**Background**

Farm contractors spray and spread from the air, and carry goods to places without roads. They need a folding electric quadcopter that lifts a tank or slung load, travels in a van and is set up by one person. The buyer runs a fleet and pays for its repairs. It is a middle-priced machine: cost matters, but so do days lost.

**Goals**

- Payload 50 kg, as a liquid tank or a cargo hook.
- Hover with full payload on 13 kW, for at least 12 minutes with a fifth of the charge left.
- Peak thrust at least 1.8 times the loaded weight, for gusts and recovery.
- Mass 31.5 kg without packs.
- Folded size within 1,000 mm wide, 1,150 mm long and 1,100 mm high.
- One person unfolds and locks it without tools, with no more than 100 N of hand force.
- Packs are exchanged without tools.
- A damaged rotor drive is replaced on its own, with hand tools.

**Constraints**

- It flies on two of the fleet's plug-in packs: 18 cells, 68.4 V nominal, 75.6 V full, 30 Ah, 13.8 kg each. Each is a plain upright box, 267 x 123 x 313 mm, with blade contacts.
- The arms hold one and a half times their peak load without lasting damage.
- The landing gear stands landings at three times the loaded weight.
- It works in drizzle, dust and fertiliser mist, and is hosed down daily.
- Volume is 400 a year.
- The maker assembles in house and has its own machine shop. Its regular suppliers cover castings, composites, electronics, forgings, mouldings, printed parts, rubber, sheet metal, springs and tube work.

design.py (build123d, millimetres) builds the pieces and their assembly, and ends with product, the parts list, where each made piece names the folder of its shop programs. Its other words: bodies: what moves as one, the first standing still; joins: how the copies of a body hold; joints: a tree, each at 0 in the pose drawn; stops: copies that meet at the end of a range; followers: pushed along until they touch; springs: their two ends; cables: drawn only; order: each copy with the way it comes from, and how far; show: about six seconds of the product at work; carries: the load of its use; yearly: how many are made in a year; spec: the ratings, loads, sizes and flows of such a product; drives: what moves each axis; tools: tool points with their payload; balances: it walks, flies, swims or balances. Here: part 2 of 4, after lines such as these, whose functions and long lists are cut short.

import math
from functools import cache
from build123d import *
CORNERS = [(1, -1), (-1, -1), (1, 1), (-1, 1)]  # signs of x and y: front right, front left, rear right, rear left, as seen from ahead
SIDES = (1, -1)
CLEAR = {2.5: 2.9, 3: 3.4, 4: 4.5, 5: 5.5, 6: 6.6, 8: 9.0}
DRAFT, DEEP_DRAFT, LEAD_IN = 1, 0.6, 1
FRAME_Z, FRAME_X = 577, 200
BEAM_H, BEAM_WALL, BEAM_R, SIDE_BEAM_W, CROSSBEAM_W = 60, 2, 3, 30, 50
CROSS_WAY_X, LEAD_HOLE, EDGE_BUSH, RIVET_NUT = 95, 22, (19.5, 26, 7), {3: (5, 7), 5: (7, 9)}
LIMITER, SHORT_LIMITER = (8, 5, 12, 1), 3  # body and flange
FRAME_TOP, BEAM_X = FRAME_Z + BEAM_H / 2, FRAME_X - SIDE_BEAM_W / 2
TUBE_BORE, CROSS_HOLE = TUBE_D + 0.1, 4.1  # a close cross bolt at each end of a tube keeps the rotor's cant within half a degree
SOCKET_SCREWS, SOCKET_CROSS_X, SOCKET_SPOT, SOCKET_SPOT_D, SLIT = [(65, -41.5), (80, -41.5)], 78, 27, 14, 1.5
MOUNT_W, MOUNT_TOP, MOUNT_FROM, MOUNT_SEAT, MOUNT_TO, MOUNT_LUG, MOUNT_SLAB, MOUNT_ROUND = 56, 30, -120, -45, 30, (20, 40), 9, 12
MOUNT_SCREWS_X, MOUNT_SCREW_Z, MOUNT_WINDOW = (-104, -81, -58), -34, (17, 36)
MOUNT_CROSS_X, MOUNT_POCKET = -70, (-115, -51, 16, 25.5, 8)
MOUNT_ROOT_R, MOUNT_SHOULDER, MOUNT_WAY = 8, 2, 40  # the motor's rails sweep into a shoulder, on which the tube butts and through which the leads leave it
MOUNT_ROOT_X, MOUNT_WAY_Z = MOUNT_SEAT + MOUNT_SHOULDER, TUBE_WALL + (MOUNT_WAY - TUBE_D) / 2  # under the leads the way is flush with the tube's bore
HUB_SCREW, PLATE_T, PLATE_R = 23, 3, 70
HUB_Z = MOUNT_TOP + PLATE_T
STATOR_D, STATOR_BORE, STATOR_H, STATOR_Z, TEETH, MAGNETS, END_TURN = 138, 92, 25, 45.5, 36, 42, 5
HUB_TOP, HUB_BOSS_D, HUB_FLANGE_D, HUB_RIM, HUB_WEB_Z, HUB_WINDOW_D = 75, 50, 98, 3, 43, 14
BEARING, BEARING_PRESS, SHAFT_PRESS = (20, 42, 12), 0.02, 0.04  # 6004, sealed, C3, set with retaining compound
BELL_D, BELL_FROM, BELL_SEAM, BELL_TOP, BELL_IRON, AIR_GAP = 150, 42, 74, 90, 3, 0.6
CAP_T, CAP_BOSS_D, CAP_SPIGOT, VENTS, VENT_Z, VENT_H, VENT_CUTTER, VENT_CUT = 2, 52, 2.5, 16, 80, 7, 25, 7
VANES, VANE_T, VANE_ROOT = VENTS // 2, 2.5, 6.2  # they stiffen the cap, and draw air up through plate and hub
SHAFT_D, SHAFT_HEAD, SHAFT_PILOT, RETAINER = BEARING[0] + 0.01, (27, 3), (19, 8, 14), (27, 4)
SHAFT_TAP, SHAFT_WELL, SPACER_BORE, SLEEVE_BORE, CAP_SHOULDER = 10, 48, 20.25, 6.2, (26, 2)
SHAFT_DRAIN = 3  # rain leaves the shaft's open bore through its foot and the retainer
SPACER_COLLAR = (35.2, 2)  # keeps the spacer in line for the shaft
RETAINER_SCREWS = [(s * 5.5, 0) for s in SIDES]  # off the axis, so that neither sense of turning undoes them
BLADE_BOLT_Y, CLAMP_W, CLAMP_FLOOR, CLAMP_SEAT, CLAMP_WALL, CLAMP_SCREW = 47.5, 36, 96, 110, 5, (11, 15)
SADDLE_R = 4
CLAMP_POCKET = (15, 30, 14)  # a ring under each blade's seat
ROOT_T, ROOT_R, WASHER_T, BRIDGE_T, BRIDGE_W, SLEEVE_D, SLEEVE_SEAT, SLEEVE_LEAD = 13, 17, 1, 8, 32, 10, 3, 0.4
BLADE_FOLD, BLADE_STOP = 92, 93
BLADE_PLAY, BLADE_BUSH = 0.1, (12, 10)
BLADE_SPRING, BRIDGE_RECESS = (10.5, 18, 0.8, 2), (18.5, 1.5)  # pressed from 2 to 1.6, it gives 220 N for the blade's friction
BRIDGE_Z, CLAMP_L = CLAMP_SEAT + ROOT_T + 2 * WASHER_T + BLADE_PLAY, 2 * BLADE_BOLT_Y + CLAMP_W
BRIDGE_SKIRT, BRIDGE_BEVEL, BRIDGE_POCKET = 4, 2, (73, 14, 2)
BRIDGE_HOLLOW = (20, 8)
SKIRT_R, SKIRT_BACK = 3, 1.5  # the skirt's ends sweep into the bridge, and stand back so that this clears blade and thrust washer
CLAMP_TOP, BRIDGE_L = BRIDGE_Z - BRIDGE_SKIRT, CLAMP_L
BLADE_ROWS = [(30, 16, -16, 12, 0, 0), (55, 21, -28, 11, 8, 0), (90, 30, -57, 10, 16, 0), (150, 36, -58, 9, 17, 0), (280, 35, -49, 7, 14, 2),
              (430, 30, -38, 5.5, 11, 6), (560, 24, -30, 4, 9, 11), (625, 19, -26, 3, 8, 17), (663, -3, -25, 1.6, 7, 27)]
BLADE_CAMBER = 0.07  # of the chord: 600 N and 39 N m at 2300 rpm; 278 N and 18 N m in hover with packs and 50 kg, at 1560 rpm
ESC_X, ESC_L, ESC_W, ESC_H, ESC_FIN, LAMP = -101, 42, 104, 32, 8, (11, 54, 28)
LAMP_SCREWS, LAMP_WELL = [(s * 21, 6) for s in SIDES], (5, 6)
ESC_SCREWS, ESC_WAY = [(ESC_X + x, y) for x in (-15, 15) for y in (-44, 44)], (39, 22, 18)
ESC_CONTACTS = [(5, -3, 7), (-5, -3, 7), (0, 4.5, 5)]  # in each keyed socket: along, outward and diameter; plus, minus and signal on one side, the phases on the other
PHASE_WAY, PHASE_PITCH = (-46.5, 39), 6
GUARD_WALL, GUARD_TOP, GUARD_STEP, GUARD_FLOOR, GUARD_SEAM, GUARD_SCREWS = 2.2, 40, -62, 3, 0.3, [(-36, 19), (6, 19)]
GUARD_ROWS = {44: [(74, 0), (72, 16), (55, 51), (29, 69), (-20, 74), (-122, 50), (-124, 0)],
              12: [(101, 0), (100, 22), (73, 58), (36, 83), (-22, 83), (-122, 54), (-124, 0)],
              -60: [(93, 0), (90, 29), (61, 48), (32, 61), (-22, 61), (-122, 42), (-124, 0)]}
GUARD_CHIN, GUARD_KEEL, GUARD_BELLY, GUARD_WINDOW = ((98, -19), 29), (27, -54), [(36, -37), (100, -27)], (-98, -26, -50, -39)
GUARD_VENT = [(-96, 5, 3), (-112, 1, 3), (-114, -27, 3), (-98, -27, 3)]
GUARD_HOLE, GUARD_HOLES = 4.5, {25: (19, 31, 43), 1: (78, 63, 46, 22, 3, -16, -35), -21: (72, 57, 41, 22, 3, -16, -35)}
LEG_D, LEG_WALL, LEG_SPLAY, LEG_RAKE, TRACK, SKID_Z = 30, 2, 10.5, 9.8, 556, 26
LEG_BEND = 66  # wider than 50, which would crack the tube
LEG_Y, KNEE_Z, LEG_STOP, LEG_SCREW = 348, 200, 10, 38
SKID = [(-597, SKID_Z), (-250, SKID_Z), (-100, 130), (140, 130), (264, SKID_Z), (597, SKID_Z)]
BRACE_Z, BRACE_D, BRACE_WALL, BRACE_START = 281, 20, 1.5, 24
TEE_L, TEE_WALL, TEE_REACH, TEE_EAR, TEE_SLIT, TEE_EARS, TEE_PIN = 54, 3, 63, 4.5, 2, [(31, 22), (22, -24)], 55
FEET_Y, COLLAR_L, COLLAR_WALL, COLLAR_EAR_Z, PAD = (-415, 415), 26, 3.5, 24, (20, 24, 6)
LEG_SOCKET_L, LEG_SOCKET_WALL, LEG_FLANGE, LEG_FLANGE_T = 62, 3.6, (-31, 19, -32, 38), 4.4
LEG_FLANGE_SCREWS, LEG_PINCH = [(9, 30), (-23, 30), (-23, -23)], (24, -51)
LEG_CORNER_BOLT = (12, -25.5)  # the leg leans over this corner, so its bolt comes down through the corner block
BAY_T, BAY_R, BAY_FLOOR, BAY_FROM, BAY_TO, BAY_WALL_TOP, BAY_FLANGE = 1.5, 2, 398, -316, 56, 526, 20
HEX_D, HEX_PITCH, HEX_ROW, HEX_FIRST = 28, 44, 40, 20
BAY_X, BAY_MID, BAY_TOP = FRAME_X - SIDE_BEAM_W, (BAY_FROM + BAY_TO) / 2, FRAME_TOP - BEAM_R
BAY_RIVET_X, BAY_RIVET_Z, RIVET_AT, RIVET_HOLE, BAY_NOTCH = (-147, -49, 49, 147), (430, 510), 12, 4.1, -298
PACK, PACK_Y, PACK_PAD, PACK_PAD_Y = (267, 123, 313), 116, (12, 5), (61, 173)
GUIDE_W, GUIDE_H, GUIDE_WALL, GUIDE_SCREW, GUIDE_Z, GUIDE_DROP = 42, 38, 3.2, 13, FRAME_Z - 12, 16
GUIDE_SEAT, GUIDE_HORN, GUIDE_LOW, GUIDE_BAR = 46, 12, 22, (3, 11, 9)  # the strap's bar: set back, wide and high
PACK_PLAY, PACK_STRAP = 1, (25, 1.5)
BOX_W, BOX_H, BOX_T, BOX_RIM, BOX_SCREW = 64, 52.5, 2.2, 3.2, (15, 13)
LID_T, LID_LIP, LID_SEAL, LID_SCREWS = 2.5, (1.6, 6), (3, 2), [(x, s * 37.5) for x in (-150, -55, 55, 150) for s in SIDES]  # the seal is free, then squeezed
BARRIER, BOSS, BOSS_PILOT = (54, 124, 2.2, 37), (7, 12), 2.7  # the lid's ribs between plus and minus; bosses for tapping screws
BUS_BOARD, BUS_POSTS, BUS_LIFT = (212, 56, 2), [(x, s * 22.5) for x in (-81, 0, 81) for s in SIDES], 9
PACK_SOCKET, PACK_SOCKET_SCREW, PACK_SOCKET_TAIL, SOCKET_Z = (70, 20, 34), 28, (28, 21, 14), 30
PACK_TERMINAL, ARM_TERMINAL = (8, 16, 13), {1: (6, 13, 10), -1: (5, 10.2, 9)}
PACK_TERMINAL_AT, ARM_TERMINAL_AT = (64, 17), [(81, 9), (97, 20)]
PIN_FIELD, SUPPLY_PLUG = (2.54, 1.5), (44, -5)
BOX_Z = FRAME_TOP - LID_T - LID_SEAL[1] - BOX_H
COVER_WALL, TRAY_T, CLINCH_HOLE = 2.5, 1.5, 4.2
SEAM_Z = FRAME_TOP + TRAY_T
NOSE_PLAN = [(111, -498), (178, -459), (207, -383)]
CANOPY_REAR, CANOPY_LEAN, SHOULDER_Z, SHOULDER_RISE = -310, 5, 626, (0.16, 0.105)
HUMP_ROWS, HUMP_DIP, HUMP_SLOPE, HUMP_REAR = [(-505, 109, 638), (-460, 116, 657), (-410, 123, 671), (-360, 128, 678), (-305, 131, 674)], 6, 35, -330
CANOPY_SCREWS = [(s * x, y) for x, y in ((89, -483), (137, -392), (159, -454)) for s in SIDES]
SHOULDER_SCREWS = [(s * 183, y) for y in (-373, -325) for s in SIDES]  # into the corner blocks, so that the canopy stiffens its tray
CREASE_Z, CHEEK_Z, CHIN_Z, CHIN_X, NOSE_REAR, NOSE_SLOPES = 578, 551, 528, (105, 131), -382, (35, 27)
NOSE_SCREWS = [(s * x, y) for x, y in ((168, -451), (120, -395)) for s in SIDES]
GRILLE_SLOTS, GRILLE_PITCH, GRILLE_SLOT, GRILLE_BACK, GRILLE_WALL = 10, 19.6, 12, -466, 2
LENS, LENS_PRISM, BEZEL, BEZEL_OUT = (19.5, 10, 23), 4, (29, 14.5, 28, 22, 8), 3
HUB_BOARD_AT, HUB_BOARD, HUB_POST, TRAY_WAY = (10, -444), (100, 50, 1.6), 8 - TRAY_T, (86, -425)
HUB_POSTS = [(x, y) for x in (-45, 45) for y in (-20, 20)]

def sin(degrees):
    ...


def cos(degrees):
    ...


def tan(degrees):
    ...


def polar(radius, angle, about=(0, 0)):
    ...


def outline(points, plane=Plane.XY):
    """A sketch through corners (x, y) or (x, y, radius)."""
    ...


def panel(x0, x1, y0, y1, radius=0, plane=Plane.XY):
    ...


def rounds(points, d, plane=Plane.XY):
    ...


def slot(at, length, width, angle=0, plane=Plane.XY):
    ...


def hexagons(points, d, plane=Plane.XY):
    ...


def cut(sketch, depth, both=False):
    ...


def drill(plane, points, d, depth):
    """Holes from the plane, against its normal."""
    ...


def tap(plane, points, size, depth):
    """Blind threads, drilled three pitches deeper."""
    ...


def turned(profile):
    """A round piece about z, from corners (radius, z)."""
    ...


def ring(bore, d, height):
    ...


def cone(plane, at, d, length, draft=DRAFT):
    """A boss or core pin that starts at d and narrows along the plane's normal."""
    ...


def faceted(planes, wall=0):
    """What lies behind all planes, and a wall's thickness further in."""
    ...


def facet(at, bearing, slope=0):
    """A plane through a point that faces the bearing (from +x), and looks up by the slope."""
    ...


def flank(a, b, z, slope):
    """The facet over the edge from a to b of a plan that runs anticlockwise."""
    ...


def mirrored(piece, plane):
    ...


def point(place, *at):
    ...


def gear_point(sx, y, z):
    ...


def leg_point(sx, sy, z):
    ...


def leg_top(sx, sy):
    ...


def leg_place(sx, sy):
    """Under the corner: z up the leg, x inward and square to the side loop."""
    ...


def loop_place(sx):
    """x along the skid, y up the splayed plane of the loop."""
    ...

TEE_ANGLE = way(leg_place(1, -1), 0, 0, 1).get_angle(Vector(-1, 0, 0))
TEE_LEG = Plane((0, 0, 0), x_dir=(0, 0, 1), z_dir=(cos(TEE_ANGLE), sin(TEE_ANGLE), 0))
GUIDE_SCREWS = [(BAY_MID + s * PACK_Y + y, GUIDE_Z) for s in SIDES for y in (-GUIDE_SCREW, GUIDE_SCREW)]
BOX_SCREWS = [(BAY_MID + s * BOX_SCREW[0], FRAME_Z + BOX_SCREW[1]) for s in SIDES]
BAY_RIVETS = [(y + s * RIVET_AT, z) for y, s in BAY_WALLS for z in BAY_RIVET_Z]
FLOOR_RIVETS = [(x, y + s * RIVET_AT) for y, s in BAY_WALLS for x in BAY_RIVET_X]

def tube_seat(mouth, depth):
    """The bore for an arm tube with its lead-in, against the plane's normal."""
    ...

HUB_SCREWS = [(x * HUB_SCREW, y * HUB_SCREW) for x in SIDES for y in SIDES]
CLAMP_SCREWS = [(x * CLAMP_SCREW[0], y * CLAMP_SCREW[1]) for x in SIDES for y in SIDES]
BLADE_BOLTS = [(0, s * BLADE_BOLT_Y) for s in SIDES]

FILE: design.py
def make_motor_mount():
    half, (lug_w, lug_z) = MOUNT_W / 2, MOUNT_LUG
    with BuildPart() as mount:
        section = [(half, MOUNT_TOP), (-half, MOUNT_TOP), (-half, -half, MOUNT_ROUND), (-lug_w / 2, -half), (-lug_w / 2, -lug_z), (lug_w / 2, -lug_z), (lug_w / 2, -half), (half, -half, MOUNT_ROUND)]
        extrude(outline(section, Plane.YZ.offset(MOUNT_FROM)), MOUNT_TO - MOUNT_FROM)
        cut(outline([(MOUNT_ROOT_X, -60), (60, -60), (60, MOUNT_SLAB), (MOUNT_ROOT_X, MOUNT_SLAB, MOUNT_ROOT_R)], Plane.XZ), half, both=True)
        cut(panel(MOUNT_SEAT, MOUNT_WINDOW[0], -MOUNT_WINDOW[1] / 2, MOUNT_WINDOW[1] / 2, 9.5), MOUNT_TOP)
        add(tube_seat(Plane.YZ.offset(MOUNT_FROM).reverse(), MOUNT_SEAT - MOUNT_FROM), mode=Mode.SUBTRACT)
        cut(rounds([(0, MOUNT_WAY_Z)], MOUNT_WAY, Plane.YZ.offset(MOUNT_SEAT)), MOUNT_SHOULDER + MOUNT_ROOT_R)
        cut(rounds([(MOUNT_CROSS_X, 0)], CROSS_HOLE, Plane.XZ), half, both=True)
        x0, x1, y0, y1, depth = MOUNT_POCKET
        for s in SIDES:
            cut(rounds([(MOUNT_CROSS_X, 0)], SOCKET_SPOT_D, Plane.XZ.offset(s * SOCKET_SPOT)), s * 5)
            cut(panel(x0, x1, s * y0, s * y1, 4.2, Plane.XY.offset(MOUNT_TOP)), -depth)
        cut(panel(MOUNT_FROM, MOUNT_ROOT_X, -lug_z, 0, 0, Plane.XZ), SLIT / 2, both=True)
        screws = [(x, MOUNT_SCREW_Z) for x in MOUNT_SCREWS_X]
        cut(rounds(screws, CLEAR[5], Plane.XZ), lug_w)
        cut(rounds(screws, 5, Plane.XZ), -lug_w)
        cut(rounds(GUARD_SCREWS, 4, Plane.XZ), half, both=True)
        drill(Plane.XY.offset(MOUNT_TOP), HUB_SCREWS, CLEAR[5], MOUNT_TOP)
    return mount.part


def esc_socket(side, play=0, plane=Plane.XY):
    y, length, width = ESC_WAY
    return panel(ESC_X - length / 2 + play, ESC_X + length / 2 - play, side * (y - width / 2 + play), side * (y + width / 2 - play), 8 - play, plane)


def esc_contact(side, k):
    along, outward, _ = ESC_CONTACTS[k]
    return ESC_X + along, side * (ESC_WAY[0] + outward)


def motor_plate_face():
    """Open under the hub's windows and under the coils."""
    with BuildSketch() as face:
        Circle(PLATE_R)
        add(panel(ESC_X - ESC_L / 2, -30, -ESC_W / 2, ESC_W / 2, 5))
        Circle(BEARING[1] / 2 - 3, mode=Mode.SUBTRACT)
        add(rounds(HUB_SCREWS, CLEAR[5]) + rounds(ESC_SCREWS, CLEAR[4]), mode=Mode.SUBTRACT)
        for s in SIDES:
            add(esc_socket(s), mode=Mode.SUBTRACT)
            add(slot((PHASE_WAY[0], s * PHASE_WAY[1]), 2 * PHASE_PITCH + 8, 10, 90), mode=Mode.SUBTRACT)
        add(panel(ESC_X - ESC_L / 2 + 8, MOUNT_SEAT - 12, -MOUNT_POCKET[2] + 3, MOUNT_POCKET[2] - 3, 6), mode=Mode.SUBTRACT)
        x, y = HUB_WINDOWS[1]
        with PolarLocations(x, 4):
            SlotOverall(2 * y + HUB_WINDOW_D, HUB_WINDOW_D, rotation=90, mode=Mode.SUBTRACT)
        with PolarLocations(58, 7, -108, 252):
            SlotOverall(28, 13, rotation=90, mode=Mode.SUBTRACT)
    return face.sketch


def make_motor_plate():
    with BuildPart() as plate:
        extrude(motor_plate_face(), PLATE_T)
    return plate.part


def stator_hub_profile():
    seat_r, r, boss, width = (BEARING[1] - BEARING_PRESS) / 2, STATOR_BORE / 2 - 0.02, HUB_BOSS_D / 2, BEARING[2]
    rim = STATOR_Z + STATOR_H
    outside = [(HUB_FLANGE_D / 2, HUB_Z), (HUB_FLANGE_D / 2, STATOR_Z), (r, STATOR_Z), (r, rim - 0.6), (r - 0.6, rim), (boss, rim), (boss, HUB_TOP)]
    inside = [(seat_r + 0.5, HUB_TOP), (seat_r, HUB_TOP - 0.5), (seat_r, HUB_TOP - width), (seat_r - 3, HUB_TOP - width), (seat_r - 3, HUB_Z + width), (seat_r, HUB_Z + width), (seat_r, HUB_Z + 0.5), (seat_r + 0.5, HUB_Z)]
    return outside, inside


HUB_WINDOWS = [polar((HUB_BOSS_D / 2 + STATOR_BORE / 2 - HUB_RIM) / 2, 90 * k + a) for k in range(4) for a in (-15, 15)]


def make_stator_hub():
    outside, inside = stator_hub_profile()
    with BuildPart() as hub:
        add(turned(outside + inside))
        cut(rounds([(0, 0)], STATOR_BORE - 2 * HUB_RIM, Plane.XY.offset(HUB_WEB_Z)) - rounds([(0, 0)], HUB_BOSS_D, Plane.XY.offset(HUB_WEB_Z)), 40)
        cut(rounds(HUB_WINDOWS, HUB_WINDOW_D), HUB_WEB_Z)
        cut(rounds(HUB_SCREWS, 5), HUB_WEB_Z)
    return hub.part


def make_stator():
    with BuildPart() as stator:
        with BuildSketch(Plane.XY.offset(STATOR_Z)):
            Circle(STATOR_BORE / 2 + 5)
            with PolarLocations(STATOR_D / 2 - 10, TEETH):
                Rectangle(18, 4.6)
            with PolarLocations(STATOR_D / 2 - 1.2, TEETH):
                Rectangle(2, 9.6)
            Circle(STATOR_BORE / 2, mode=Mode.SUBTRACT)
        extrude(amount=STATOR_H)
    return stator.part


def make_winding():
    inner, low = STATOR_BORE / 2 + 6, STATOR_Z - END_TURN
    start = Plane.YZ.offset(inner)
    with BuildPart() as coil:
        extrude(panel(-4.2, 4.2, low, STATOR_Z + STATOR_H + END_TURN, 3, start) - panel(-2.3, 2.3, STATOR_Z, STATOR_Z + STATOR_H, 0, start), 14)
    with BuildPart() as winding:
        with PolarLocations(0, TEETH):
            add(coil.part)
        add(Pos(0, 0, low - 1.5) * ring(2 * inner + 4, 2 * inner + 12, 2.5))
    return winding.part


def make_magnet_ring():
    iron, face = BELL_D / 2 - BELL_IRON, STATOR_D / 2 + AIR_GAP
    with BuildPart() as rotor:
        add(Pos(0, 0, BELL_FROM) * ring(2 * iron, BELL_D, BELL_SEAM - BELL_FROM))
        with BuildSketch(Plane.XY.offset(STATOR_Z)):
            with PolarLocations(face + 1.5, MAGNETS):
                Rectangle(3, 8.6)
        extrude(amount=STATOR_H)
    return rotor.part


def rotor_cap_profile():
    r, spigot, bore, (head, t) = BELL_D / 2, BELL_D / 2 - BELL_IRON - 0.02, (SHAFT_D - SHAFT_PRESS) / 2, SHAFT_HEAD
    low = BELL_SEAM - CAP_SPIGOT
    outside = [(spigot - 0.5, low), (spigot, low + 0.5), (spigot, BELL_SEAM), (r, BELL_SEAM), (r, BELL_TOP - 1.5), (r - 1.5, BELL_TOP)]
    inside = [(head / 2 + 0.1, BELL_TOP), (head / 2 + 0.1, BELL_TOP - t), (bore + 0.4, BELL_TOP - t), (bore, BELL_TOP - t - 0.4), (bore, low)]
    return outside, inside


CAP_BORE = BELL_D - 2 * BELL_IRON - 4
VENT_AXIS = BELL_D / 2 + VENT_CUTTER / 2 - VENT_CUT


def make_rotor_cap():
    """The motor's fan. With its magnet ring and shaft it is balanced to G 6.3, by drilling its boss"""
    outside, inside = rotor_cap_profile()
    with BuildSketch() as cells:
        Circle(CAP_BORE / 2)
        Circle(CAP_BOSS_D / 2, mode=Mode.SUBTRACT)
        with PolarLocations(CAP_BORE / 3, VANES, 180 / VENTS):
            Rectangle(CAP_BORE / 2, VANE_T, mode=Mode.SUBTRACT)
        fillet(cells.vertices().filter_by(lambda v: abs(v.Y) > 0.01), VANE_ROOT)
    with BuildPart() as cap:
        add(turned(outside + inside))
        cut(cells.sketch, BELL_TOP - CAP_T)
        cut(rounds([(0, 0)], CAP_BORE) - rounds([(0, 0)], CAP_SHOULDER[0]), HUB_TOP + CAP_SHOULDER[1])
        cut(rounds([(0, 0)], CAP_BORE), HUB_TOP)
        cut(rounds(CLAMP_SCREWS, 5), BELL_TOP)
        # The vents have square ends, from a slot cutter
        cut(rounds([polar(VENT_AXIS, 360 * k / VENTS) for k in range(VENTS)], VENT_CUTTER, Plane.XY.offset(VENT_Z)), VENT_H)
    return cap.part


def rotor_shaft_profile():
    r, (head, t), (pilot, high, _), tip = SHAFT_D / 2, SHAFT_HEAD, SHAFT_PILOT, HUB_Z + 0.3
    return [(r - 0.6, tip), (r, tip + 0.6), (r, BELL_TOP - t), (head / 2, BELL_TOP - t), (head / 2, BELL_TOP), (pilot / 2 - 0.03, BELL_TOP),
            (pilot / 2 - 0.03, BELL_TOP + high - 0.6), (pilot / 2 - 0.63, BELL_TOP + high)]


def make_rotor_shaft():
    profile = rotor_shaft_profile()
    low, top = profile[0][1], profile[-1][1]
    with BuildPart() as shaft:
        add(turned([(0, low), *profile, (0, top)]))
        drill(Plane.XY.offset(top), [(0, 0)], SHAFT_PILOT[2], SHAFT_WELL)
        drill(Plane.XY.offset(top), [(0, 0)], SHAFT_DRAIN, top - low)
        tap(Plane.XY.offset(low).reverse(), RETAINER_SCREWS, 5, SHAFT_TAP)
    return shaft.part


SPACER_L = HUB_TOP - HUB_Z - 2 * BEARING[2]


def bearing_spacer_profile():
    r, (collar, t) = BEARING[0] / 2 + 2.5, SPACER_COLLAR
    return [(r, 0), (r, (SPACER_L - t) / 2), (collar / 2, (SPACER_L - t) / 2), (collar / 2, (SPACER_L + t) / 2), (r, (SPACER_L + t) / 2), (r, SPACER_L)]


def make_bearing_spacer():
    return turned([(SPACER_BORE / 2, 0), *bearing_spacer_profile(), (SPACER_BORE / 2, SPACER_L)])


def make_shaft_retainer():
    with BuildPart() as retainer:
        extrude(rounds([(0, 0)], RETAINER[0]), RETAINER[1])
        cut(rounds(RETAINER_SCREWS, CLEAR[5]), RETAINER[1])
        cut(rounds([(0, 0)], SHAFT_DRAIN), RETAINER[1])
    return retainer.part


CLAMP_WALL_Y = BLADE_BOLT_Y - ROOT_R / sin(BLADE_STOP) + (ROOT_R - 2) / tan(BLADE_STOP)
SKIRT_Y = CLAMP_WALL_Y - SKIRT_BACK


def make_blade_clamp():
    with BuildPart() as clamp:
        extrude(slot((0, 0), CLAMP_L, CLAMP_W, 90, Plane.XY.offset(BELL_TOP)), CLAMP_SEAT - BELL_TOP)
        for s in SIDES:
            extrude(panel(2 - ROOT_R, ROOT_R - 2, s * CLAMP_WALL_Y, s * (CLAMP_WALL_Y - CLAMP_WALL), 0, Plane.XY.offset(CLAMP_SEAT)), CLAMP_TOP - CLAMP_SEAT)
        cut(panel(CLAMP_WALL - CLAMP_WALL_Y, CLAMP_WALL_Y - CLAMP_WALL, CLAMP_FLOOR, CLAMP_TOP + 2 * SADDLE_R, SADDLE_R, Plane.YZ), CLAMP_W, both=True)
        cut(rounds([(0, 0)], SHAFT_PILOT[0]), CLAMP_SEAT)
        cut(rounds(CLAMP_SCREWS, CLEAR[5]), CLAMP_SEAT)
        cut(rounds(BLADE_BOLTS, 6), CLAMP_SEAT)
        drill(Plane.XY.offset(CLAMP_SEAT), BLADE_BOLTS, SLEEVE_D, SLEEVE_SEAT)
        boss, pocket, depth = CLAMP_POCKET
        cut(rounds(BLADE_BOLTS, pocket, Plane.XY.offset(BELL_TOP)) - rounds(BLADE_BOLTS, boss, Plane.XY.offset(BELL_TOP)), depth)
    return clamp.part


def make_blade_bridge():
    """Its skirt bears on the clamp's walls, so that the blades' flap moment doesn't bend it."""
    (width, depth), inner = BRIDGE_HOLLOW, CLAMP_WALL_Y - CLAMP_WALL
    with BuildPart() as bridge:
        extrude(slot((0, 0), BRIDGE_L, BRIDGE_W, 90), BRIDGE_T)
        chamfer(bridge.faces().sort_by(Axis.Z)[-1].edges(), BRIDGE_BEVEL)
        extrude(panel(2 - ROOT_R, ROOT_R - 2, -SKIRT_Y, SKIRT_Y), -BRIDGE_SKIRT)
        fillet(bridge.edges().filter_by(Axis.X).group_by(Axis.Z)[1], SKIRT_R)
        cut(panel(-width / 2, width / 2, -inner, inner, 6.2, Plane.XY.offset(-BRIDGE_SKIRT)), depth)
        cut(slot((0, 0), *BRIDGE_POCKET[:2], 90, Plane.XY.offset(BRIDGE_T)), -BRIDGE_POCKET[2])
        cut(rounds(BLADE_BOLTS, CLEAR[6]), BRIDGE_T)
        cut(rounds(BLADE_BOLTS, SLEEVE_D), BRIDGE_RECESS[1] + SLEEVE_SEAT)
        cut(rounds(BLADE_BOLTS, BRIDGE_RECESS[0]), BRIDGE_RECESS[1])
    return bridge.part


def make_blade_sleeve():
    bore, r, length = SLEEVE_BORE / 2, SLEEVE_D / 2 - 0.025, BRIDGE_Z - CLAMP_SEAT + BRIDGE_RECESS[1] + 2 * SLEEVE_SEAT
    return turned([(bore, 0), (r - SLEEVE_LEAD, 0), (r, SLEEVE_LEAD), (r, length - SLEEVE_LEAD), (r - SLEEVE_LEAD, length), (bore, length)])


def make_blade_washer():
    return ring(SLEEVE_D + 0.2, BRIDGE_W, WASHER_T)


def make_blade_spring():
    """A bowed washer at its free height, about its middle."""
    bore, d, t, height = BLADE_SPRING
    bow = height - t
    with BuildPart() as spring:
        with BuildSketch(Plane.XZ):
            with BuildLine():
                arcs = [ThreePointArc((-d / 2 - 0.1, z - bow), (0, z), (d / 2 + 0.1, z - bow)) for z in (height / 2 - t, height / 2)]
                for end in (0, 1):
                    Line(arcs[0] @ end, arcs[1] @ end)
            make_face()
        extrude(amount=d, both=True)
        extrude(rounds([(0, 0)], d) - rounds([(0, 0)], bore), height, both=True, mode=Mode.INTERSECT)
    return spring.part


def aerofoil(x, lead, trail, thickness, pitch, droop):
    chord = lead - trail
    camber = BLADE_CAMBER * chord * min(1, (x - BLADE_ROWS[0][0]) / (BLADE_ROWS[3][0] - BLADE_ROWS[0][0]))
    sides = [[(lead - chord * f, thickness * s * h + 4 * camber * f * (1 - f)) for f, h in ((0.05, 0.28), (0.3, 0.5), (0.65, 0.35))] for s in SIDES]
    points = [(trail, 0.3), *sides[0][::-1], (lead, 0), *sides[1], (trail, -0.3)]
    with BuildSketch(Plane.YZ.offset(x)) as section:
        with BuildLine():
            curve = Spline(*[(y, z + y * tan(pitch) + ROOT_T / 2 - droop) for y, z in points], periodic=False)
            Line(curve @ 1, curve @ 0)
        make_face()
    return section.sketch


@cache
def make_anticlockwise_blade():
    with BuildPart() as blade:
        for rows in (BLADE_ROWS[:3], BLADE_ROWS[2:]):
            loft([aerofoil(*row) for row in rows])
        extrude(rounds([(0, 0)], 2 * ROOT_R) + outline([(0, -ROOT_R), (34, -ROOT_R, 3), (50, -6, 4), (50, 6, 4), (34, ROOT_R, 3), (0, ROOT_R)]), ROOT_T)
        cut(rounds([(0, 0)], BLADE_BUSH[0]), ROOT_T)
    return blade.part


def make_clockwise_blade():
    return mirrored(make_anticlockwise_blade(), Plane.XZ)


LAMP_BACK = Plane.YZ.offset(ESC_X - ESC_L / 2)


def make_speed_controller():
    top = HUB_Z + ESC_H
    with BuildPart() as case:
        extrude(panel(ESC_X - ESC_L / 2, ESC_X + ESC_L / 2, -ESC_W / 2, ESC_W / 2, 5, Plane.XY.offset(HUB_Z)), ESC_H)
        chamfer(case.faces().sort_by(Axis.Z)[-1].edges(), 3)
        for k in range(-5, 6):
            extrude(outline([(ESC_X - 17, top), (ESC_X + 17, top), (ESC_X + 17, top + ESC_FIN), (ESC_X - 11, top + ESC_FIN)], Plane.XZ.offset(8 * k)), 1.2, both=True)
        for s in SIDES:
            extrude(esc_socket(s, 0.5, Plane.XY.offset(HUB_Z)), -PLATE_T - 3)
            for k, (_, _, d) in enumerate(ESC_CONTACTS):
                cut(rounds([esc_contact(s, k)], d, Plane.XY.offset(MOUNT_TOP - 3)), 10)
        cut(rounds([(y, HUB_Z + z) for y, z in LAMP_SCREWS], 2.5, LAMP_BACK), 7)
        cut(rounds(ESC_SCREWS, 4, Plane.XY.offset(HUB_Z)), 9)
    return case.part


def make_position_lamp():
    (depth, width, height), (well, floor) = LAMP, LAMP_WELL
    screws = [(y, HUB_Z + z) for y, z in LAMP_SCREWS]
    with BuildPart() as lamp:
        extrude(panel(-width / 2, width / 2, HUB_Z, HUB_Z + height, 4, LAMP_BACK), -depth)
        facets = [(0, 0), (2 - depth, 0), (-depth, 10, 6), (-depth, 19, 6), (5 - depth, height), (0, height)]
        extrude(outline([(LAMP_BACK.origin.X + x, HUB_Z + z, *r) for x, z, *r in facets], Plane.XZ), width, both=True, mode=Mode.INTERSECT)
        drill(LAMP_BACK, screws, CLEAR[2.5], depth)
        drill(LAMP_BACK.offset(-floor), screws, well, depth)
    return lamp.part


def guard_plan(z, wall):
    nose, corner, cheek, *side = GUARD_ROWS[z]
    with BuildSketch(Plane.XY.offset(z)) as plan:
        with BuildLine():
            Line(nose, corner)
            ThreePointArc(corner, cheek, side[0])
            Polyline(*side)
            mirror(about=Plane.XZ)
        make_face()
        if wall:
            offset(amount=-wall * (1.25 if z > 0 else 1.05), kind=Kind.INTERSECTION)
    return plan.sketch


def guard_body(wall=0):
    """Half of the guard as a solid; with a wall, the room inside it."""
    ((chin_x, chin_z), slope), (keel_y, keel_z) = GUARD_CHIN, GUARD_KEEL
    keel = [(-10, keel_z - 1 + wall), (keel_y - 0.7 * wall, keel_z + wall), *[(y - 0.7 * wall, z + wall) for y, z in GUARD_BELLY], (100, 60), (-10, 60)]
    with BuildPart() as body:
        loft([guard_plan(z, wall) for z in GUARD_ROWS], ruled=True)
        extrude(outline(keel, Plane.YZ), 200, both=True, mode=Mode.INTERSECT)
        split(bisect_by=facet((chin_x, 0, chin_z), 2, -slope).offset(-wall), keep=Keep.BOTTOM)
        split(bisect_by=Plane.XZ.offset(wall - GUARD_SEAM / 2), keep=Keep.BOTTOM)
        if not wall:
            split(bisect_by=facet((0, 0, GUARD_TOP), 90, 90 - DRAFT), keep=Keep.BOTTOM)
            add(faceted([facet((GUARD_STEP, 0, 0), -DRAFT), facet((0, 0, MOUNT_TOP - 0.2), -90, DRAFT - 90)]), mode=Mode.SUBTRACT)
    return body.part


@cache
def guard_halves():
    """The guard's outer form less its screw wells, and the piece. All its holes open toward the side."""
    side, half, reach = Plane.XZ.offset(-100), MOUNT_W / 2, 100 - MOUNT_W / 2
    with BuildPart() as form:
        add(guard_body())
        add([cone(side, at, 10.2, reach - GUARD_FLOOR, 0.7) for at in GUARD_SCREWS], mode=Mode.SUBTRACT)
    with BuildPart() as room:
        add(guard_body(GUARD_WALL))
        add([cone(side, at, 15, reach, 0.7) for at in GUARD_SCREWS], mode=Mode.SUBTRACT)
        extrude(outline([(-1, -MOUNT_LUG[1] - 2), (14, -MOUNT_LUG[1] - 1), (half + 0.4, 4 - half), (half + 0.4, GUARD_TOP), (-1, GUARD_TOP)], Plane.YZ.offset(MOUNT_FROM)), 10, both=True)
    with BuildPart() as guard:
        add(form.part)
        add(room.part, mode=Mode.SUBTRACT)
        cut(rounds(GUARD_SCREWS, CLEAR[4], side), reach)
        cut(rounds([(x, z) for z, row in GUARD_HOLES.items() for x in row], GUARD_HOLE, side), 100)
        extrude(outline(GUARD_VENT, Plane.XZ.offset(-40)), -30, taper=-DRAFT, mode=Mode.SUBTRACT)
        extrude(panel(*GUARD_WINDOW, 5, Plane.XZ.offset(-20)), -20, taper=DRAFT, mode=Mode.SUBTRACT)
    return form.part, guard.part


def make_left_guard():
    return guard_halves()[1]


def make_right_guard():
    return mirrored(make_left_guard(), Plane.XZ)


# Landing gear


def loop_corners():
    """The side loop's centre line in its own plane, from the front leg's top to the rear one's."""
    legs = [[point(leg_place(1, sy), 0, 0, -LEG_STOP), leg_point(1, sy, KNEE_Z)] for sy in (-1, 1)]
    return [(p.Y, (p.Z - SKID_Z) / cos(LEG_SPLAY)) for p in [*legs[0], *[gear_point(1, *p) for p in SKID], *legs[1][::-1]]]


def loop_screws():
    """Where each leg's locating bolt crosses its axis, and which way."""
    local = Plane(loop_place(1))
    pairs = [[local.to_local_coords(point(leg_place(1, sy), 0, -sy * r, -LEG_SCREW)) for r in (LEG_D / 2, 0)] for sy in (-1, 1)]
    return [(b, (b - a).normalized()) for a, b in pairs]


def make_side_loop():
    corners = loop_corners()
    with BuildPart() as loop:
        with BuildLine() as path:
            FilletPolyline(*corners, radius=LEG_BEND)
        with BuildSketch(Plane((*corners[0], 0), z_dir=Vector(corners[1]) - Vector(corners[0]))):
            Circle(LEG_D / 2)
            Circle(LEG_D / 2 - LEG_WALL, mode=Mode.SUBTRACT)
        sweep(path=path.wire())
        for at, along in loop_screws():
            cut(rounds([(0, 0)], CLEAR[4], Plane(at, x_dir=(0, 0, 1), z_dir=along)), LEG_D, both=True)
    return loop.part


BRACE_HALF = leg_point(1, 1, BRACE_Z).X - BRACE_START


def make_brace():
    with BuildPart() as brace:
        extrude(rounds([(0, 0)], BRACE_D, Plane.YZ) - rounds([(0, 0)], BRACE_D - 2 * BRACE_WALL, Plane.YZ), BRACE_HALF, both=True)
        cut(rounds([(s * (BRACE_HALF + BRACE_START - TEE_PIN), 0) for s in SIDES], CLEAR[3]), BRACE_D, both=True)
    return brace.part


TEE_BOSS, TEE_FACE = BRACE_D / 2 + TEE_WALL + 2, TEE_SLIT / 2 + TEE_EAR


def tee_cores():
    """The leg's bore, and the brace's bore with the slit."""
    with BuildPart() as leg:
        extrude(rounds([(0, 0)], LEG_D, TEE_LEG), TEE_L, both=True)
        # Two shallow wedges in the bore let the mould's slides pass each other
        for s in SIDES:
            loft([panel(0, s * (y / tan(TEE_ANGLE)), -h, h, 0, Plane.XZ.offset(-s * y)) for y in (2, TEE_L) for h in [LEG_D / 2 + y * tan(0.7)]], ruled=True)
    with BuildPart() as brace:
        add(cone(Plane.YZ.offset(BRACE_START), (0, 0), BRACE_D + 0.3, TEE_REACH - BRACE_START, -0.6))
        add(cone(Plane.YZ.offset(BRACE_START).reverse(), (0, 0), BRACE_D - 3, BRACE_START))
        extrude(outline([(5, -0.6), (TEE_REACH, -1.2), (TEE_REACH, 1.2), (5, 0.6)], Plane.XZ), 40, both=True)
        add(leg.part, mode=Mode.SUBTRACT)
    return leg.part, brace.part

def make_tee_clamp():
    """Its ears and the brace's socket are slit, so that three bolts draw it shut on leg and brace."""
    upper, lower = TEE_EARS
    web = [(5, upper[1] + 1), (0, lower[1] + 2), (15, lower[1] - 6.5), (lower[0] + 4, lower[1] - 6.5, 5), (TEE_REACH - 14, -8), (TEE_REACH - 14, 8), (upper[0] + 3, upper[1] + 6, 5)]
    with BuildPart() as tee:
        extrude(rounds([(0, 0)], LEG_D + 2 * TEE_WALL, TEE_LEG), TEE_L / 2, both=True)
        extrude(rounds([(0, 0)], BRACE_D + 2 * TEE_WALL, Plane.YZ), TEE_REACH)
        extrude(outline(web), TEE_FACE, taper=DRAFT)
        add(cone(Plane.XY, (TEE_PIN, 0), 9, TEE_BOSS))
        split(bisect_by=Plane.XY)
        add(tee_cores(), mode=Mode.SUBTRACT)
        cut(rounds([*TEE_EARS, (TEE_PIN, 0)], CLEAR[3]), TEE_BOSS)
        mirror(about=Plane.XY)
    return tee.part


COLLAR_SOLE, COLLAR_EAR = SKID_Z - PAD[2], TEE_SLIT / 2 + 4


def collar_opening():
    return rounds([(0, 0)], LEG_D) + panel(-TEE_SLIT / 2, TEE_SLIT / 2, 0, 40)


def make_foot_collar():
    """Drawn from the sides, with two slides in its bore."""
    r, half = LEG_D / 2 + COLLAR_WALL, COLLAR_L / 2
    with BuildPart() as collar:
        extrude(panel(-COLLAR_SOLE, -12, 0.5 - half, half - 0.5, 0, Plane.YZ), PAD[0] / 2, both=True, taper=0.5)
        for s in SIDES:
            extrude(panel(2.2 - COLLAR_SOLE, -10, 3 - half, half - 3, 0, Plane.YZ.offset(s * PAD[0] / 2)), -s * 6, taper=DRAFT, mode=Mode.SUBTRACT)
        extrude(rounds([(0, 0)], 2 * r), half, both=True)
        ear = [(half - 1, 10), (half - 1, r + 2), (0, COLLAR_EAR_Z + 10, 7), (1 - half, r + 2), (1 - half, 10)]
        extrude(outline([(p[1], p[0], *p[2:]) for p in ear], Plane.YZ), COLLAR_EAR, both=True, taper=DRAFT)
        cut(collar_opening(), half, both=True)
        cut(rounds([(COLLAR_EAR_Z, 0)], CLEAR[4], Plane.YZ), 10, both=True)
    return collar.part


def pad_face():
    return panel(-PAD[0] / 2, PAD[0] / 2, -PAD[1] / 2, PAD[1] / 2, 3)


def make_foot_pad():
    with BuildPart() as pad:
        extrude(pad_face(), PAD[2])
    return pad.part


LEG_SOCKET_AXIS = Plane(Pos(-leg_top(1, -1)) * leg_place(1, -1))
LEG_EAR, LEG_PAD, LEG_FLANGE_HOLES = 6.5, LEG_D / 2 + LEG_SOCKET_WALL + 0.7, [*LEG_FLANGE_SCREWS, LEG_CORNER_BOLT]


def leg_socket_well():
    """The opening over the ledge that the leg's top butts against."""
    return cone(LEG_SOCKET_AXIS.offset(14).reverse(), (0, 0), LEG_D - 1.4, 14 + LEG_STOP, 0.6)


@cache
def leg_socket_blank():
    """As moulded, before its bore is sized and its holes are drilled."""
    leg, (x0, x1, y0, y1) = LEG_SOCKET_AXIS, LEG_FLANGE
    top, r, length = leg.offset(14).reverse(), LEG_D / 2 + LEG_SOCKET_WALL, LEG_SOCKET_L + 14
    lean = leg.z_dir * (-LEG_FLANGE_T / leg.z_dir.Z)
    with BuildPart() as slit:
        loft([panel(10, 40, -1.4, 1.4, 0, leg.offset(14)), panel(10, 40, -2.2, 2.2, 0, leg.offset(-LEG_SOCKET_L - 1))], ruled=True)
        split(bisect_by=Plane.XY.offset(1 - LEG_FLANGE_T), keep=Keep.BOTTOM)
    with BuildPart() as socket:
        loft([panel(x0, x1, y0, y1, 7), panel(x0 + 0.3, x1 - 0.3, y0 + 0.3, y1 - 0.3, 6.7, Plane(lean))], ruled=True)
        add([cone(Plane.XY.offset(-LEG_FLANGE_T).reverse(), (x, -y), LIMITER[2] + 1, LIMITER[1] - LEG_FLANGE_T, 30) for x, y in LEG_FLANGE_HOLES])
        add(cone(top, (0, 0), 2 * r + 1.2, length, 0.8))
        loft([panel(10, 33, -LEG_EAR - 0.5, LEG_EAR + 0.5, 0, leg.offset(14)), panel(10, LEG_PINCH[0] + 6, 0.2 - LEG_EAR, LEG_EAR - 0.2, 0, leg.offset(1 - LEG_SOCKET_L))], ruled=True)
        loft([panel(8.4, 11.6, -40, -12, 0, leg.offset(14)), panel(9.1, 10.9, -15, -12, 0, leg.offset(2 - LEG_SOCKET_L))], ruled=True)
        loft([panel(-5.5, 5.5, -LEG_PAD - 0.45, LEG_PAD + 0.45, 0, leg.offset(14)), panel(-4.5, 4.5, 0.1 - LEG_PAD, LEG_PAD - 0.1, 0, leg.offset(-LEG_SCREW - 6))], ruled=True)
        split(bisect_by=Plane.XY, keep=Keep.BOTTOM)
        add(cone(leg.offset(-LEG_SOCKET_L), (0, 0), LEG_D - 0.1, LEG_SOCKET_L - LEG_STOP, 0.6), mode=Mode.SUBTRACT)
        add(leg_socket_well(), mode=Mode.SUBTRACT)
        add(slit.part, mode=Mode.SUBTRACT)
    return socket.part


@cache
def make_right_leg_socket():
    across = Plane(LEG_SOCKET_AXIS.location * Plane.XZ.location)
    with BuildPart() as socket:
        add(leg_socket_blank())
        drill(LEG_SOCKET_AXIS.offset(-LEG_STOP), [(0, 0)], LEG_D, LEG_SOCKET_L)
        drill(Plane.XY, LEG_FLANGE_HOLES, *LIMITER[:2])
        cut(rounds([LEG_PINCH], CLEAR[4], across), 10, both=True)
        cut(rounds([(0, -LEG_SCREW)], CLEAR[4], across), 25, both=True)
    return socket.part


def make_left_leg_socket():
    return mirrored(make_right_leg_socket(), Plane.YZ)


# Pack bay


def honeycomb(rows, long_row, first):
    """Centres of rows of hexagons that are long and one shorter in turn."""
    return [((k - (count - 1) / 2) * HEX_PITCH, first + row * HEX_ROW) for row in range(rows) for count in [long_row - 1 + row % 2] for k in range(count)]


def channel(half, height, t, r, plane):
    """A bent U, its outside on the plane's x axis."""
    return outline([(-half, height), (-half, 0, r + t), (half, 0, r + t), (half, height), (half - t, height), (half - t, t, r), (t - half, t, r), (t - half, height)], plane)


def bay_side_holes():
    """(y, z) of the hexagons in a side wall: three rows by the packs, and a fourth under the beam."""
    cells = [(BAY_MID + s * (BAY_TO - BAY_MID) / 2 + y, z) for s in SIDES for y, z in honeycomb(4, 3, BAY_FLOOR + HEX_FIRST)]
    return [(y, min(z, FRAME_Z - BEAM_H / 2 - 11)) for y, z in cells if z < BAY_WALL_TOP or y > BAY_NOTCH + HEX_PITCH]


def bay_floor_holes():
    return [(x, BAY_MID + s * ((BAY_TO - BAY_MID) / 2 - y)) for s in SIDES for x, y in honeycomb(4, 7, -1.5 * HEX_ROW)]


def make_bay():
    with BuildPart() as bay:
        extrude(channel(BAY_X, BAY_TOP - BAY_FLOOR, BAY_T, BAY_R, Plane((0, BAY_TO, BAY_FLOOR), (1, 0, 0), (0, -1, 0))), BAY_TO - BAY_FROM)
        cut(panel(BAY_FROM - 1, BAY_NOTCH, BAY_WALL_TOP, FRAME_TOP, 0, Plane.YZ), FRAME_X, both=True)
        cut(hexagons(bay_side_holes(), HEX_D, Plane.YZ), FRAME_X, both=True)
        cut(rounds(BAY_RIVETS, RIVET_HOLE, Plane.YZ) + rounds(GUIDE_SCREWS + BOX_SCREWS, CLEAR[5], Plane.YZ) + rounds([(BAY_MID, FRAME_Z)], LEAD_HOLE, Plane.YZ), FRAME_X, both=True)
        cut(hexagons(bay_floor_holes(), HEX_D, Plane.XY.offset(BAY_FLOOR)) + rounds(FLOOR_RIVETS, RIVET_HOLE, Plane.XY.offset(BAY_FLOOR)), BAY_T)
    return bay.part


BAY_WALL_FOOT = BAY_FLOOR + BAY_T
BAY_CORNER = BAY_T + BAY_R + 1  # how far a flange ends from the one beside it


def bay_wall_holes():
    return honeycomb(3, 7, BAY_FLOOR + HEX_FIRST)


def make_bay_wall():
    foot, t, r = BAY_WALL_FOOT, BAY_T, BAY_R
    with BuildPart() as wall:
        extrude(channel(BAY_X - t, BAY_FLANGE, t, r, Plane.XY.offset(foot + BAY_CORNER)), BAY_WALL_TOP - foot - BAY_CORNER)
        extrude(outline([(0, foot + 9), (0, foot, r + t), (BAY_FLANGE, foot), (BAY_FLANGE, foot + t), (t, foot + t, r), (t, foot + 9)], Plane.YZ), BAY_X - t - BAY_CORNER, both=True)
        cut(hexagons(bay_wall_holes(), HEX_D, Plane.XZ), -t)
        cut(rounds([(RIVET_AT, z) for z in BAY_RIVET_Z], RIVET_HOLE, Plane.YZ), BAY_X, both=True)
        cut(rounds([(x, RIVET_AT) for x in BAY_RIVET_X], RIVET_HOLE, Plane.XY.offset(foot)), t)
    return wall.part


GUIDE_D = BAY_X - BAY_T - PACK[0] / 2 - PACK_PLAY
GUIDE_HOLES = [(s * GUIDE_SCREW, GUIDE_DROP) for s in SIDES]
# Each pack stands clear of the rivets' heads on its corners: two pads on the floor by its sides, and two thinner ones on an end wall's flange
PACK_PADS, LEDGE_PADS = [[(sx * (PACK[0] - PACK_PAD[0]) / 2, BAY_MID + s * y) for s in (-1, 1) for sx in SIDES] for y in PACK_PAD_Y]


def guide_body(wall=0):
    """A tub that flares from the bay's side, at y = 0, to the pack's corners; its top slopes to lead the pack in."""
    side, reach, seam = PACK[1] / 2 + PACK_PLAY + GUIDE_WALL, GUIDE_D + GUIDE_HORN, GUIDE_D - 7
    plan = both_sides([(GUIDE_W / 2, 0), (side, seam), (side, reach)])
    planes = flanks(plan, 0, -DEEP_DRAFT if wall else DEEP_DRAFT)[:-1] + [facet((0, 0, 0), -90, -DRAFT if wall else 0), facet((0, 0, 0), 0, -90)]
    top = [facet((0, 0, GUIDE_H), 0, 90), facet((0, GUIDE_D, GUIDE_LOW), 90, 60)]
    return faceted(planes + [facet((0, 0, 2 * GUIDE_H), 0, 90)], wall) if wall else faceted(planes + top)


def guide_room(wall=0):
    """What the guide leaves free for the pack's end, and between its seats for the strap."""
    rooms = [(PACK[1] / 2 + PACK_PLAY, GUIDE_D), (GUIDE_SEAT, GUIDE_D - GUIDE_BAR[0])]
    return [faceted(flanks(both_sides([(x, y), (x, 2 * GUIDE_D)]), 0, DEEP_DRAFT if wall else -DEEP_DRAFT), -wall) for x, y in rooms]


def make_pack_guide():
    """Takes two corners of a plain pack; the strap that holds the pack down goes round its bar"""
    (back, width, height), half, wall = GUIDE_BAR, PACK_STRAP[0] / 2 + 1, GUIDE_WALL
    rear, reach = GUIDE_D - back - width, PACK[1] / 2 + PACK_PLAY
    with BuildPart() as hollow:
        add(guide_body(wall))
        add(guide_room(wall), mode=Mode.SUBTRACT)
        extrude(panel(-half - 4, half + 4, rear, rear + wall), height, taper=DRAFT, mode=Mode.SUBTRACT)
    with BuildPart() as guide:
        add(guide_body())
        add(guide_room(), mode=Mode.SUBTRACT)
        add(hollow.part, mode=Mode.SUBTRACT)
        extrude(panel(-reach, reach, GUIDE_D, 2 * GUIDE_D, 0, Plane.XY.offset(GUIDE_LOW - 8)), GUIDE_H, taper=-10, mode=Mode.SUBTRACT)
        extrude(panel(-GUIDE_W / 2, GUIDE_W / 2, rear, GUIDE_D, 0, Plane.XY.offset(height)), GUIDE_H, taper=-DRAFT, mode=Mode.SUBTRACT)
        extrude(panel(-half, half, rear - 4, rear), wall + 1, taper=-DRAFT, mode=Mode.SUBTRACT)
        cut(rounds(GUIDE_HOLES, LIMITER[0], Plane.XZ), -wall)
    return guide.part


def make_pack_strap():
    """Across the bay, with an eye round each guide's bar."""
    (back, width, height), (band, t) = GUIDE_BAR, PACK_STRAP
    near, far = BOX_HALF - GUIDE_D + back, BOX_HALF - GUIDE_D + back + width
    with BuildPart() as strap:
        extrude(panel(-near, near, height, height + t, 0, Plane.XZ), band / 2, both=True)
        for s in SIDES:
            extrude(panel(s * (near - t), s * (far + t), -t, height + t, t, Plane.XZ) - panel(s * near, s * far, 0, height, 0, Plane.XZ), band / 2, both=True)
        extrude(panel(60, 80, height - t, height + 2 * t, t, Plane.XZ), band / 2 + 3, both=True)
    return strap.part


BOX_HALF = BAY_X - BAY_T
BOX_HOLES, BOX_WAY = [(y - BAY_MID, z - BOX_Z) for y, z in BOX_SCREWS], (0, FRAME_Z - BOX_Z)
BOX_PAD, SOCKET_HOLES = PACK_SOCKET[0] / 2 + 2, [(s * PACK_SOCKET_SCREW, SOCKET_Z) for s in SIDES]


def box_inside(z):
    """Half the length and half the width of the box's room at a height."""
    return BOX_HALF - SHORT_LIMITER - (BOX_HOLES[0][1] - LIMITER[2] / 2 - z) * tan(DEEP_DRAFT), BOX_W / 2 - BOX_T - (BOX_H - z) * tan(DEEP_DRAFT)


def box_room():
    """With the board's bosses standing in it, and with the pilot holes of all bosses."""
    (length, width), top = box_inside(BOX_H), Plane.XY.offset(BOX_H)
    with BuildPart() as room:
        extrude(panel(-length, length, -width, width, 2, top), BOX_T - BOX_H, taper=DEEP_DRAFT)
        add([cone(Plane.XY.offset(BOX_T), p, BOSS[0], BUS_LIFT) for p in BUS_POSTS], mode=Mode.SUBTRACT)
        extrude(rounds(BUS_POSTS, BOSS_PILOT, Plane.XY.offset(BOX_T)), BUS_LIFT)
    return room.part, extrude(rounds(LID_SCREWS, BOSS_PILOT, top), 2 - BOSS[1])


def box_openings():
    """The holes in its ends, and those in its sides."""
    (length, _, height), end = PACK_SOCKET_TAIL, rounds(BOX_HOLES, LIMITER[0], Plane.YZ) + rounds([BOX_WAY], LEAD_HOLE, Plane.YZ)
    return end, rounds(SOCKET_HOLES, CLEAR[4], Plane.XZ) + panel(-length / 2 - 0.3, length / 2 + 0.3, SOCKET_Z - height / 2 - 0.3, SOCKET_Z + height / 2 + 0.3, 3, Plane.XZ)


def make_power_box():
    """A closed tub; slides form its flat ends and the sockets' pads."""
    half, top, (ends, sides) = BOX_W / 2, Plane.XY.offset(BOX_H), box_openings()
    foot, rim = half - BOX_H * tan(DEEP_DRAFT), half - BOX_T + BOX_RIM
    with BuildPart() as box:
        extrude(outline(both_sides([(foot, 0, 1.5), (half - 0.1, BOX_H - 5), (rim - 0.1, BOX_H - 2.5), (rim, BOX_H)]), Plane.YZ), BOX_HALF, both=True)
        extrude(panel(-BOX_PAD, BOX_PAD, -half, half, 0, Plane.XY.offset(SOCKET_Z - PACK_SOCKET[2] / 2 - 2)), PACK_SOCKET[2] + 5)
        for x, y in LID_SCREWS:
            add(cone(top.reverse(), (x, -y), BOSS[0], BOSS[1]))
            extrude(panel(x - 1.2, x + 1.2, y * 0.8, y * 0.94, 0, top), -BOSS[1], taper=DRAFT)
        add(box_room(), mode=Mode.SUBTRACT)
        cut(ends, BOX_HALF, both=True)
        cut(sides, half, both=True)
    return box.part


def make_lid_seal():
    (length, width), t = box_inside(BOX_H), LID_SEAL[0]
    with BuildPart() as seal:
        extrude(panel(-length - t, length + t, -width - t, width + t) - panel(-length, length, -width, width, 2), t)
    return seal.part


def make_power_lid():
    """Its underside is z = 0. Rings under its ears limit the seal's squeeze, and two ribs part the terminals of plus and minus."""
    (length, width), (lip, depth), (start, end, t, height), half = box_inside(BOX_H - LID_LIP[1]), LID_LIP, BARRIER, BOX_W / 2 - BOX_T + BOX_RIM
    rim = lambda gap, radius: panel(gap - length, length - gap, gap - width, width - gap, radius)
    ears = [slot((x, y - math.copysign(BOSS[0] / 2, y)), 2 * BOSS[0] + 2, BOSS[0] + 2, 90) for x, y in LID_SCREWS]
    with BuildPart() as lid:
        extrude(panel(0.3 - BOX_HALF, BOX_HALF - 0.3, -half, half, 2) + ears, LID_T)
        extrude(rim(0.3, 3), -depth, taper=DRAFT)
        extrude(rim(0.3 + lip, 1.4), -depth, taper=-DRAFT, mode=Mode.SUBTRACT)
        for s in SIDES:
            extrude(panel(s * start, s * end, -t / 2, t / 2), -height, taper=DEEP_DRAFT)
        extrude(rounds(LID_SCREWS, BOSS[0]), -LID_SEAL[1])
        cut(rounds(LID_SCREWS, BOSS_PILOT + 1.2), LID_T, both=True)
    return lid.part


def circuit_board(size, holes, d):
    length, width, t = size
    with BuildPart() as board:
        extrude(panel(-length / 2, length / 2, -width / 2, width / 2) - rounds(holes, d), t)
    return board.part


def terminal_pins(at, side):
    """The field of press-fit pins under a terminal."""
    count = int(side / PIN_FIELD[0])
    return [(at[0] + PIN_FIELD[0] * (i - (count - 1) / 2), at[1] + PIN_FIELD[0] * (k - (count - 1) / 2)) for i in range(count) for k in range(count)]


def bus_terminals(i, pole):
    """Corner i's terminal for its arm, and the pack's terminal in the same quarter: where each stands, and its sizes."""
    (sx, sy), side = CORNERS[i], -CORNERS[i][0] * pole
    return [((sx * x, side * y), *sizes) for (x, y), sizes in ((ARM_TERMINAL_AT[side == sy], ARM_TERMINAL[pole]), (PACK_TERMINAL_AT, PACK_TERMINAL))]


def make_bus_board():
    terminals = {terminal for i in range(4) for pole in SIDES for terminal in bus_terminals(i, pole)}
    with BuildPart() as board:
        add(circuit_board(BUS_BOARD, BUS_POSTS, 4.3))
        cut(rounds([p for at, _, side, _ in sorted(terminals) for p in terminal_pins(at, side)], PIN_FIELD[1]), BUS_BOARD[2])
    return board.part


def make_hub_board():
    return circuit_board(HUB_BOARD, HUB_POSTS, 3.2)


def make_pack_socket():
    """Its back on y = 0; the pack's blades enter from above."""
    (length, depth, height), (tail, reach, tall) = PACK_SOCKET, PACK_SOCKET_TAIL
    with BuildPart() as socket:
        extrude(panel(-length / 2, length / 2, 0, depth, 2), height / 2, both=True)
        for k in range(-3, 4):
            cut(panel(8 * k - 1, 8 * k + 1, 10, depth - 2, 0, Plane.XY.offset(height / 2)), -16)
        cut(rounds([(s * PACK_SOCKET_SCREW, 0) for s in SIDES], 4, Plane.XZ), -8)
        extrude(panel(-tail / 2, tail / 2, -tall / 2, tall / 2, 3, Plane.XZ), reach)  # its leads leave this tail to left and right
    return socket.part


# Covers and avionics


def both_sides(half_plan):
    return [*half_plan, *[(-x, *rest) for x, *rest in half_plan[::-1]]]


def flanks(plan, z, slope):
    return [flank(a, b, z, slope) for a, b in zip(plan, plan[1:] + plan[:1])]


CANOPY_PLAN = both_sides([*NOSE_PLAN, (NOSE_PLAN[-1][0], CANOPY_REAR)])
NOSE_FACE = Plane.XZ.offset(-NOSE_PLAN[0][1])


def hump_section(y, half, top, wall):
    half, top = half - 0.6 * wall, top - 1.06 * wall
    foot = half + (top - SEAM_Z + 5) * tan(HUMP_SLOPE)
    with BuildSketch(Plane.XZ.offset(-y)) as section:
        with BuildLine():
            ThreePointArc((-half, top), (0, top - HUMP_DIP), (half, top))
            Polyline((half, top), (foot, SEAM_Z - 5), (-foot, SEAM_Z - 5), (-half, top))
        make_face()
    return section.sketch


def canopy_body(wall=0):
    inward, rearward = SHOULDER_RISE
    shoulders = [Plane((s * NOSE_PLAN[1][0], NOSE_PLAN[1][1], SHOULDER_Z), z_dir=(s * inward, -rearward, 1)) for s in SIDES]
    deck = Plane((0, NOSE_PLAN[1][1], SHOULDER_Z + inward * (NOSE_PLAN[1][0] - HUMP_ROWS[0][1])), z_dir=(0, -rearward, 1))
    with BuildPart() as body:
        loft([hump_section(*row, wall) for row in HUMP_ROWS])
        split(bisect_by=facet((0, HUMP_REAR, SHOULDER_Z + 15), 90, 20).offset(-wall), keep=Keep.BOTTOM)
        add(faceted([*shoulders, deck, facet((0, 0, SEAM_Z - 8), 0, -90)], wall))
        add(faceted(flanks(CANOPY_PLAN, SEAM_Z, CANOPY_LEAN) + [facet((0, 0, SEAM_Z - 2 * wall), 0, -90)], wall), mode=Mode.INTERSECT)
        if not wall:
            fillet([e for e in body.edges() if e.center().Z > SEAM_Z + 0.1], 1.8)
    return body.part


def screw_wells(points, seat_z, up):
    """Wells for M3 heads, from a floor at seat_z, and the bosses round them. up: 1 or -1, the way they open."""
    floor = Plane.XY.offset(seat_z) if up > 0 else Plane.XY.offset(seat_z).reverse()
    wells = [cone(floor.offset(COVER_WALL), (x, y * up), 6.4, 75, -0.6) for x, y in points]
    return wells, [cone(floor, (x, y * up), 10.2, 75, -0.6) for x, y in points]


def cover(form, room, points, seat_z, up):
    """A shell from its outer form and its room; gives the form with the screw wells sunk, and the piece."""
    wells, bosses = screw_wells(points, seat_z, up)
    with BuildPart() as outer:
        add(form)
        add(wells, mode=Mode.SUBTRACT)
    with BuildPart() as inner:
        add(room)
        add(bosses, mode=Mode.SUBTRACT)
    with BuildPart() as shell:
        add(outer.part)
        add(inner.part, mode=Mode.SUBTRACT)
        cut(rounds(points, CLEAR[3], Plane.XY.offset(seat_z)), up * COVER_WALL)
    return outer.part, shell.part


@cache
def canopy_halves():
    wide, _, _, roof, rise = BEZEL
    with BuildPart() as form:
        add(canopy_body())
        loft([panel(-wide, wide, NOSE_PLAN[0][1] - BEZEL_OUT, NOSE_PLAN[0][1] + 2, 0, Plane.XY.offset(SEAM_Z)),
              panel(-roof, roof, NOSE_PLAN[0][1] - 0.5, NOSE_PLAN[0][1] + 2, 0, Plane.XY.offset(SEAM_Z + rise))], ruled=True)
    return cover(form.part, canopy_body(COVER_WALL), CANOPY_SCREWS + SHOULDER_SCREWS, SEAM_Z, 1)


def make_canopy():
    return canopy_halves()[1]


GRILLE_X = [(k - (GRILLE_SLOTS - 1) / 2) * GRILLE_PITCH for k in range(GRILLE_SLOTS)]


def grille_slots(grow=0):
    plane = Plane.XY.offset(CREASE_Z - 1 + grow)
    return [Solid.extrude_taper(panel(x - GRILLE_SLOT / 2 - grow, x + GRILLE_SLOT / 2 + grow, -520, GRILLE_BACK + grow, 0, plane).face(), (0, 0, -55), -0.6) for x in GRILLE_X]


def nose_body(wall=0):
    plan = both_sides(NOSE_PLAN)
    edges = list(zip(plan, plan[1:] + plan[:1]))
    planes = [flank(a, b, SEAM_Z, -DRAFT) for a, b in edges if a[1] != b[1] or a[0] < b[0]]
    lean = (SEAM_Z - CREASE_Z) * tan(DRAFT)
    planes += [flank(*edges[k], CREASE_Z, -slope).offset(-lean) for k, slope in ((-1, NOSE_SLOPES[0]), (0, NOSE_SLOPES[1]), (-2, NOSE_SLOPES[1]))]
    planes += [facet((0, NOSE_REAR, SEAM_Z), 90, -DRAFT).offset(2 * wall), facet((0, 0, SEAM_Z + 2 * wall), 0, 90)]
    chin, cheek = (x - 0.4 * wall for x in CHIN_X)
    with BuildPart() as body:
        add(faceted(planes, wall))
        extrude(outline(both_sides([(chin, CHIN_Z + wall), (cheek, CHEEK_Z + wall), (250, CHEEK_Z + wall), (250, 650)]), Plane.XZ), 600, mode=Mode.INTERSECT)
        if not wall:
            fillet([e for e in body.edges() if e.center().Z < SEAM_Z - 0.1 and e.center().Y < NOSE_REAR - 2], 1.8)
    return body.part


def lens_window(grow=0, plane=NOSE_FACE):
    top, bottom, height = LENS
    return outline(both_sides([(bottom + grow, SEAM_Z - height - grow), (top + grow, SEAM_Z)]), plane)


@cache
def nose_halves():
    wide, narrow, height, _, _ = BEZEL
    front = NOSE_PLAN[0][1]
    with BuildPart() as form:
        add(nose_body())
        loft([panel(-wide, wide, front - BEZEL_OUT, front + 2, 0, Plane.XY.offset(SEAM_Z)), panel(-narrow, narrow, front - 1, front + 2, 0, Plane.XY.offset(SEAM_Z - height))], ruled=True)
        add(grille_slots(), mode=Mode.SUBTRACT)
    with BuildPart() as room:
        add(nose_body(COVER_WALL))
        add(grille_slots(GRILLE_WALL), mode=Mode.SUBTRACT)
    outer, shell = cover(form.part, room.part, NOSE_SCREWS, FRAME_TOP, -1)
    with BuildPart() as nose:
        add(shell)
        cut(lens_window(), 6, both=True)
        for x in GRILLE_X:
            cut(slot((x, GRILLE_BACK - 12), 16, 6, 90, Plane.XY.offset(CREASE_Z - 1)), GRILLE_WALL)
    return outer, nose.part


def make_nose():
    return nose_halves()[1]


def make_lamp_lens():
    """Lies in the nose's window; its face is a field of prisms."""
    top, bottom, height = LENS
    rows = [(SEAM_Z - 3 - LENS_PRISM * k, top - (top - bottom) * (5 + LENS_PRISM * k) / height) for k in range(5)]
    prisms = [((k - (count - 1) / 2) * LENS_PRISM, z) for z, half in rows for count in [int(2 * half / LENS_PRISM)] for k in range(count)]
    with BuildPart() as lens:
        extrude(lens_window(-0.03, NOSE_FACE.offset(-COVER_WALL + 0.5)), 2.4)
        for x, z in prisms:
            side = LENS_PRISM / 2 - 0.15
            extrude(panel(x - side, x + side, z - side, z + side, 0, NOSE_FACE.offset(0.4)), 1, taper=50)
    return lens.part
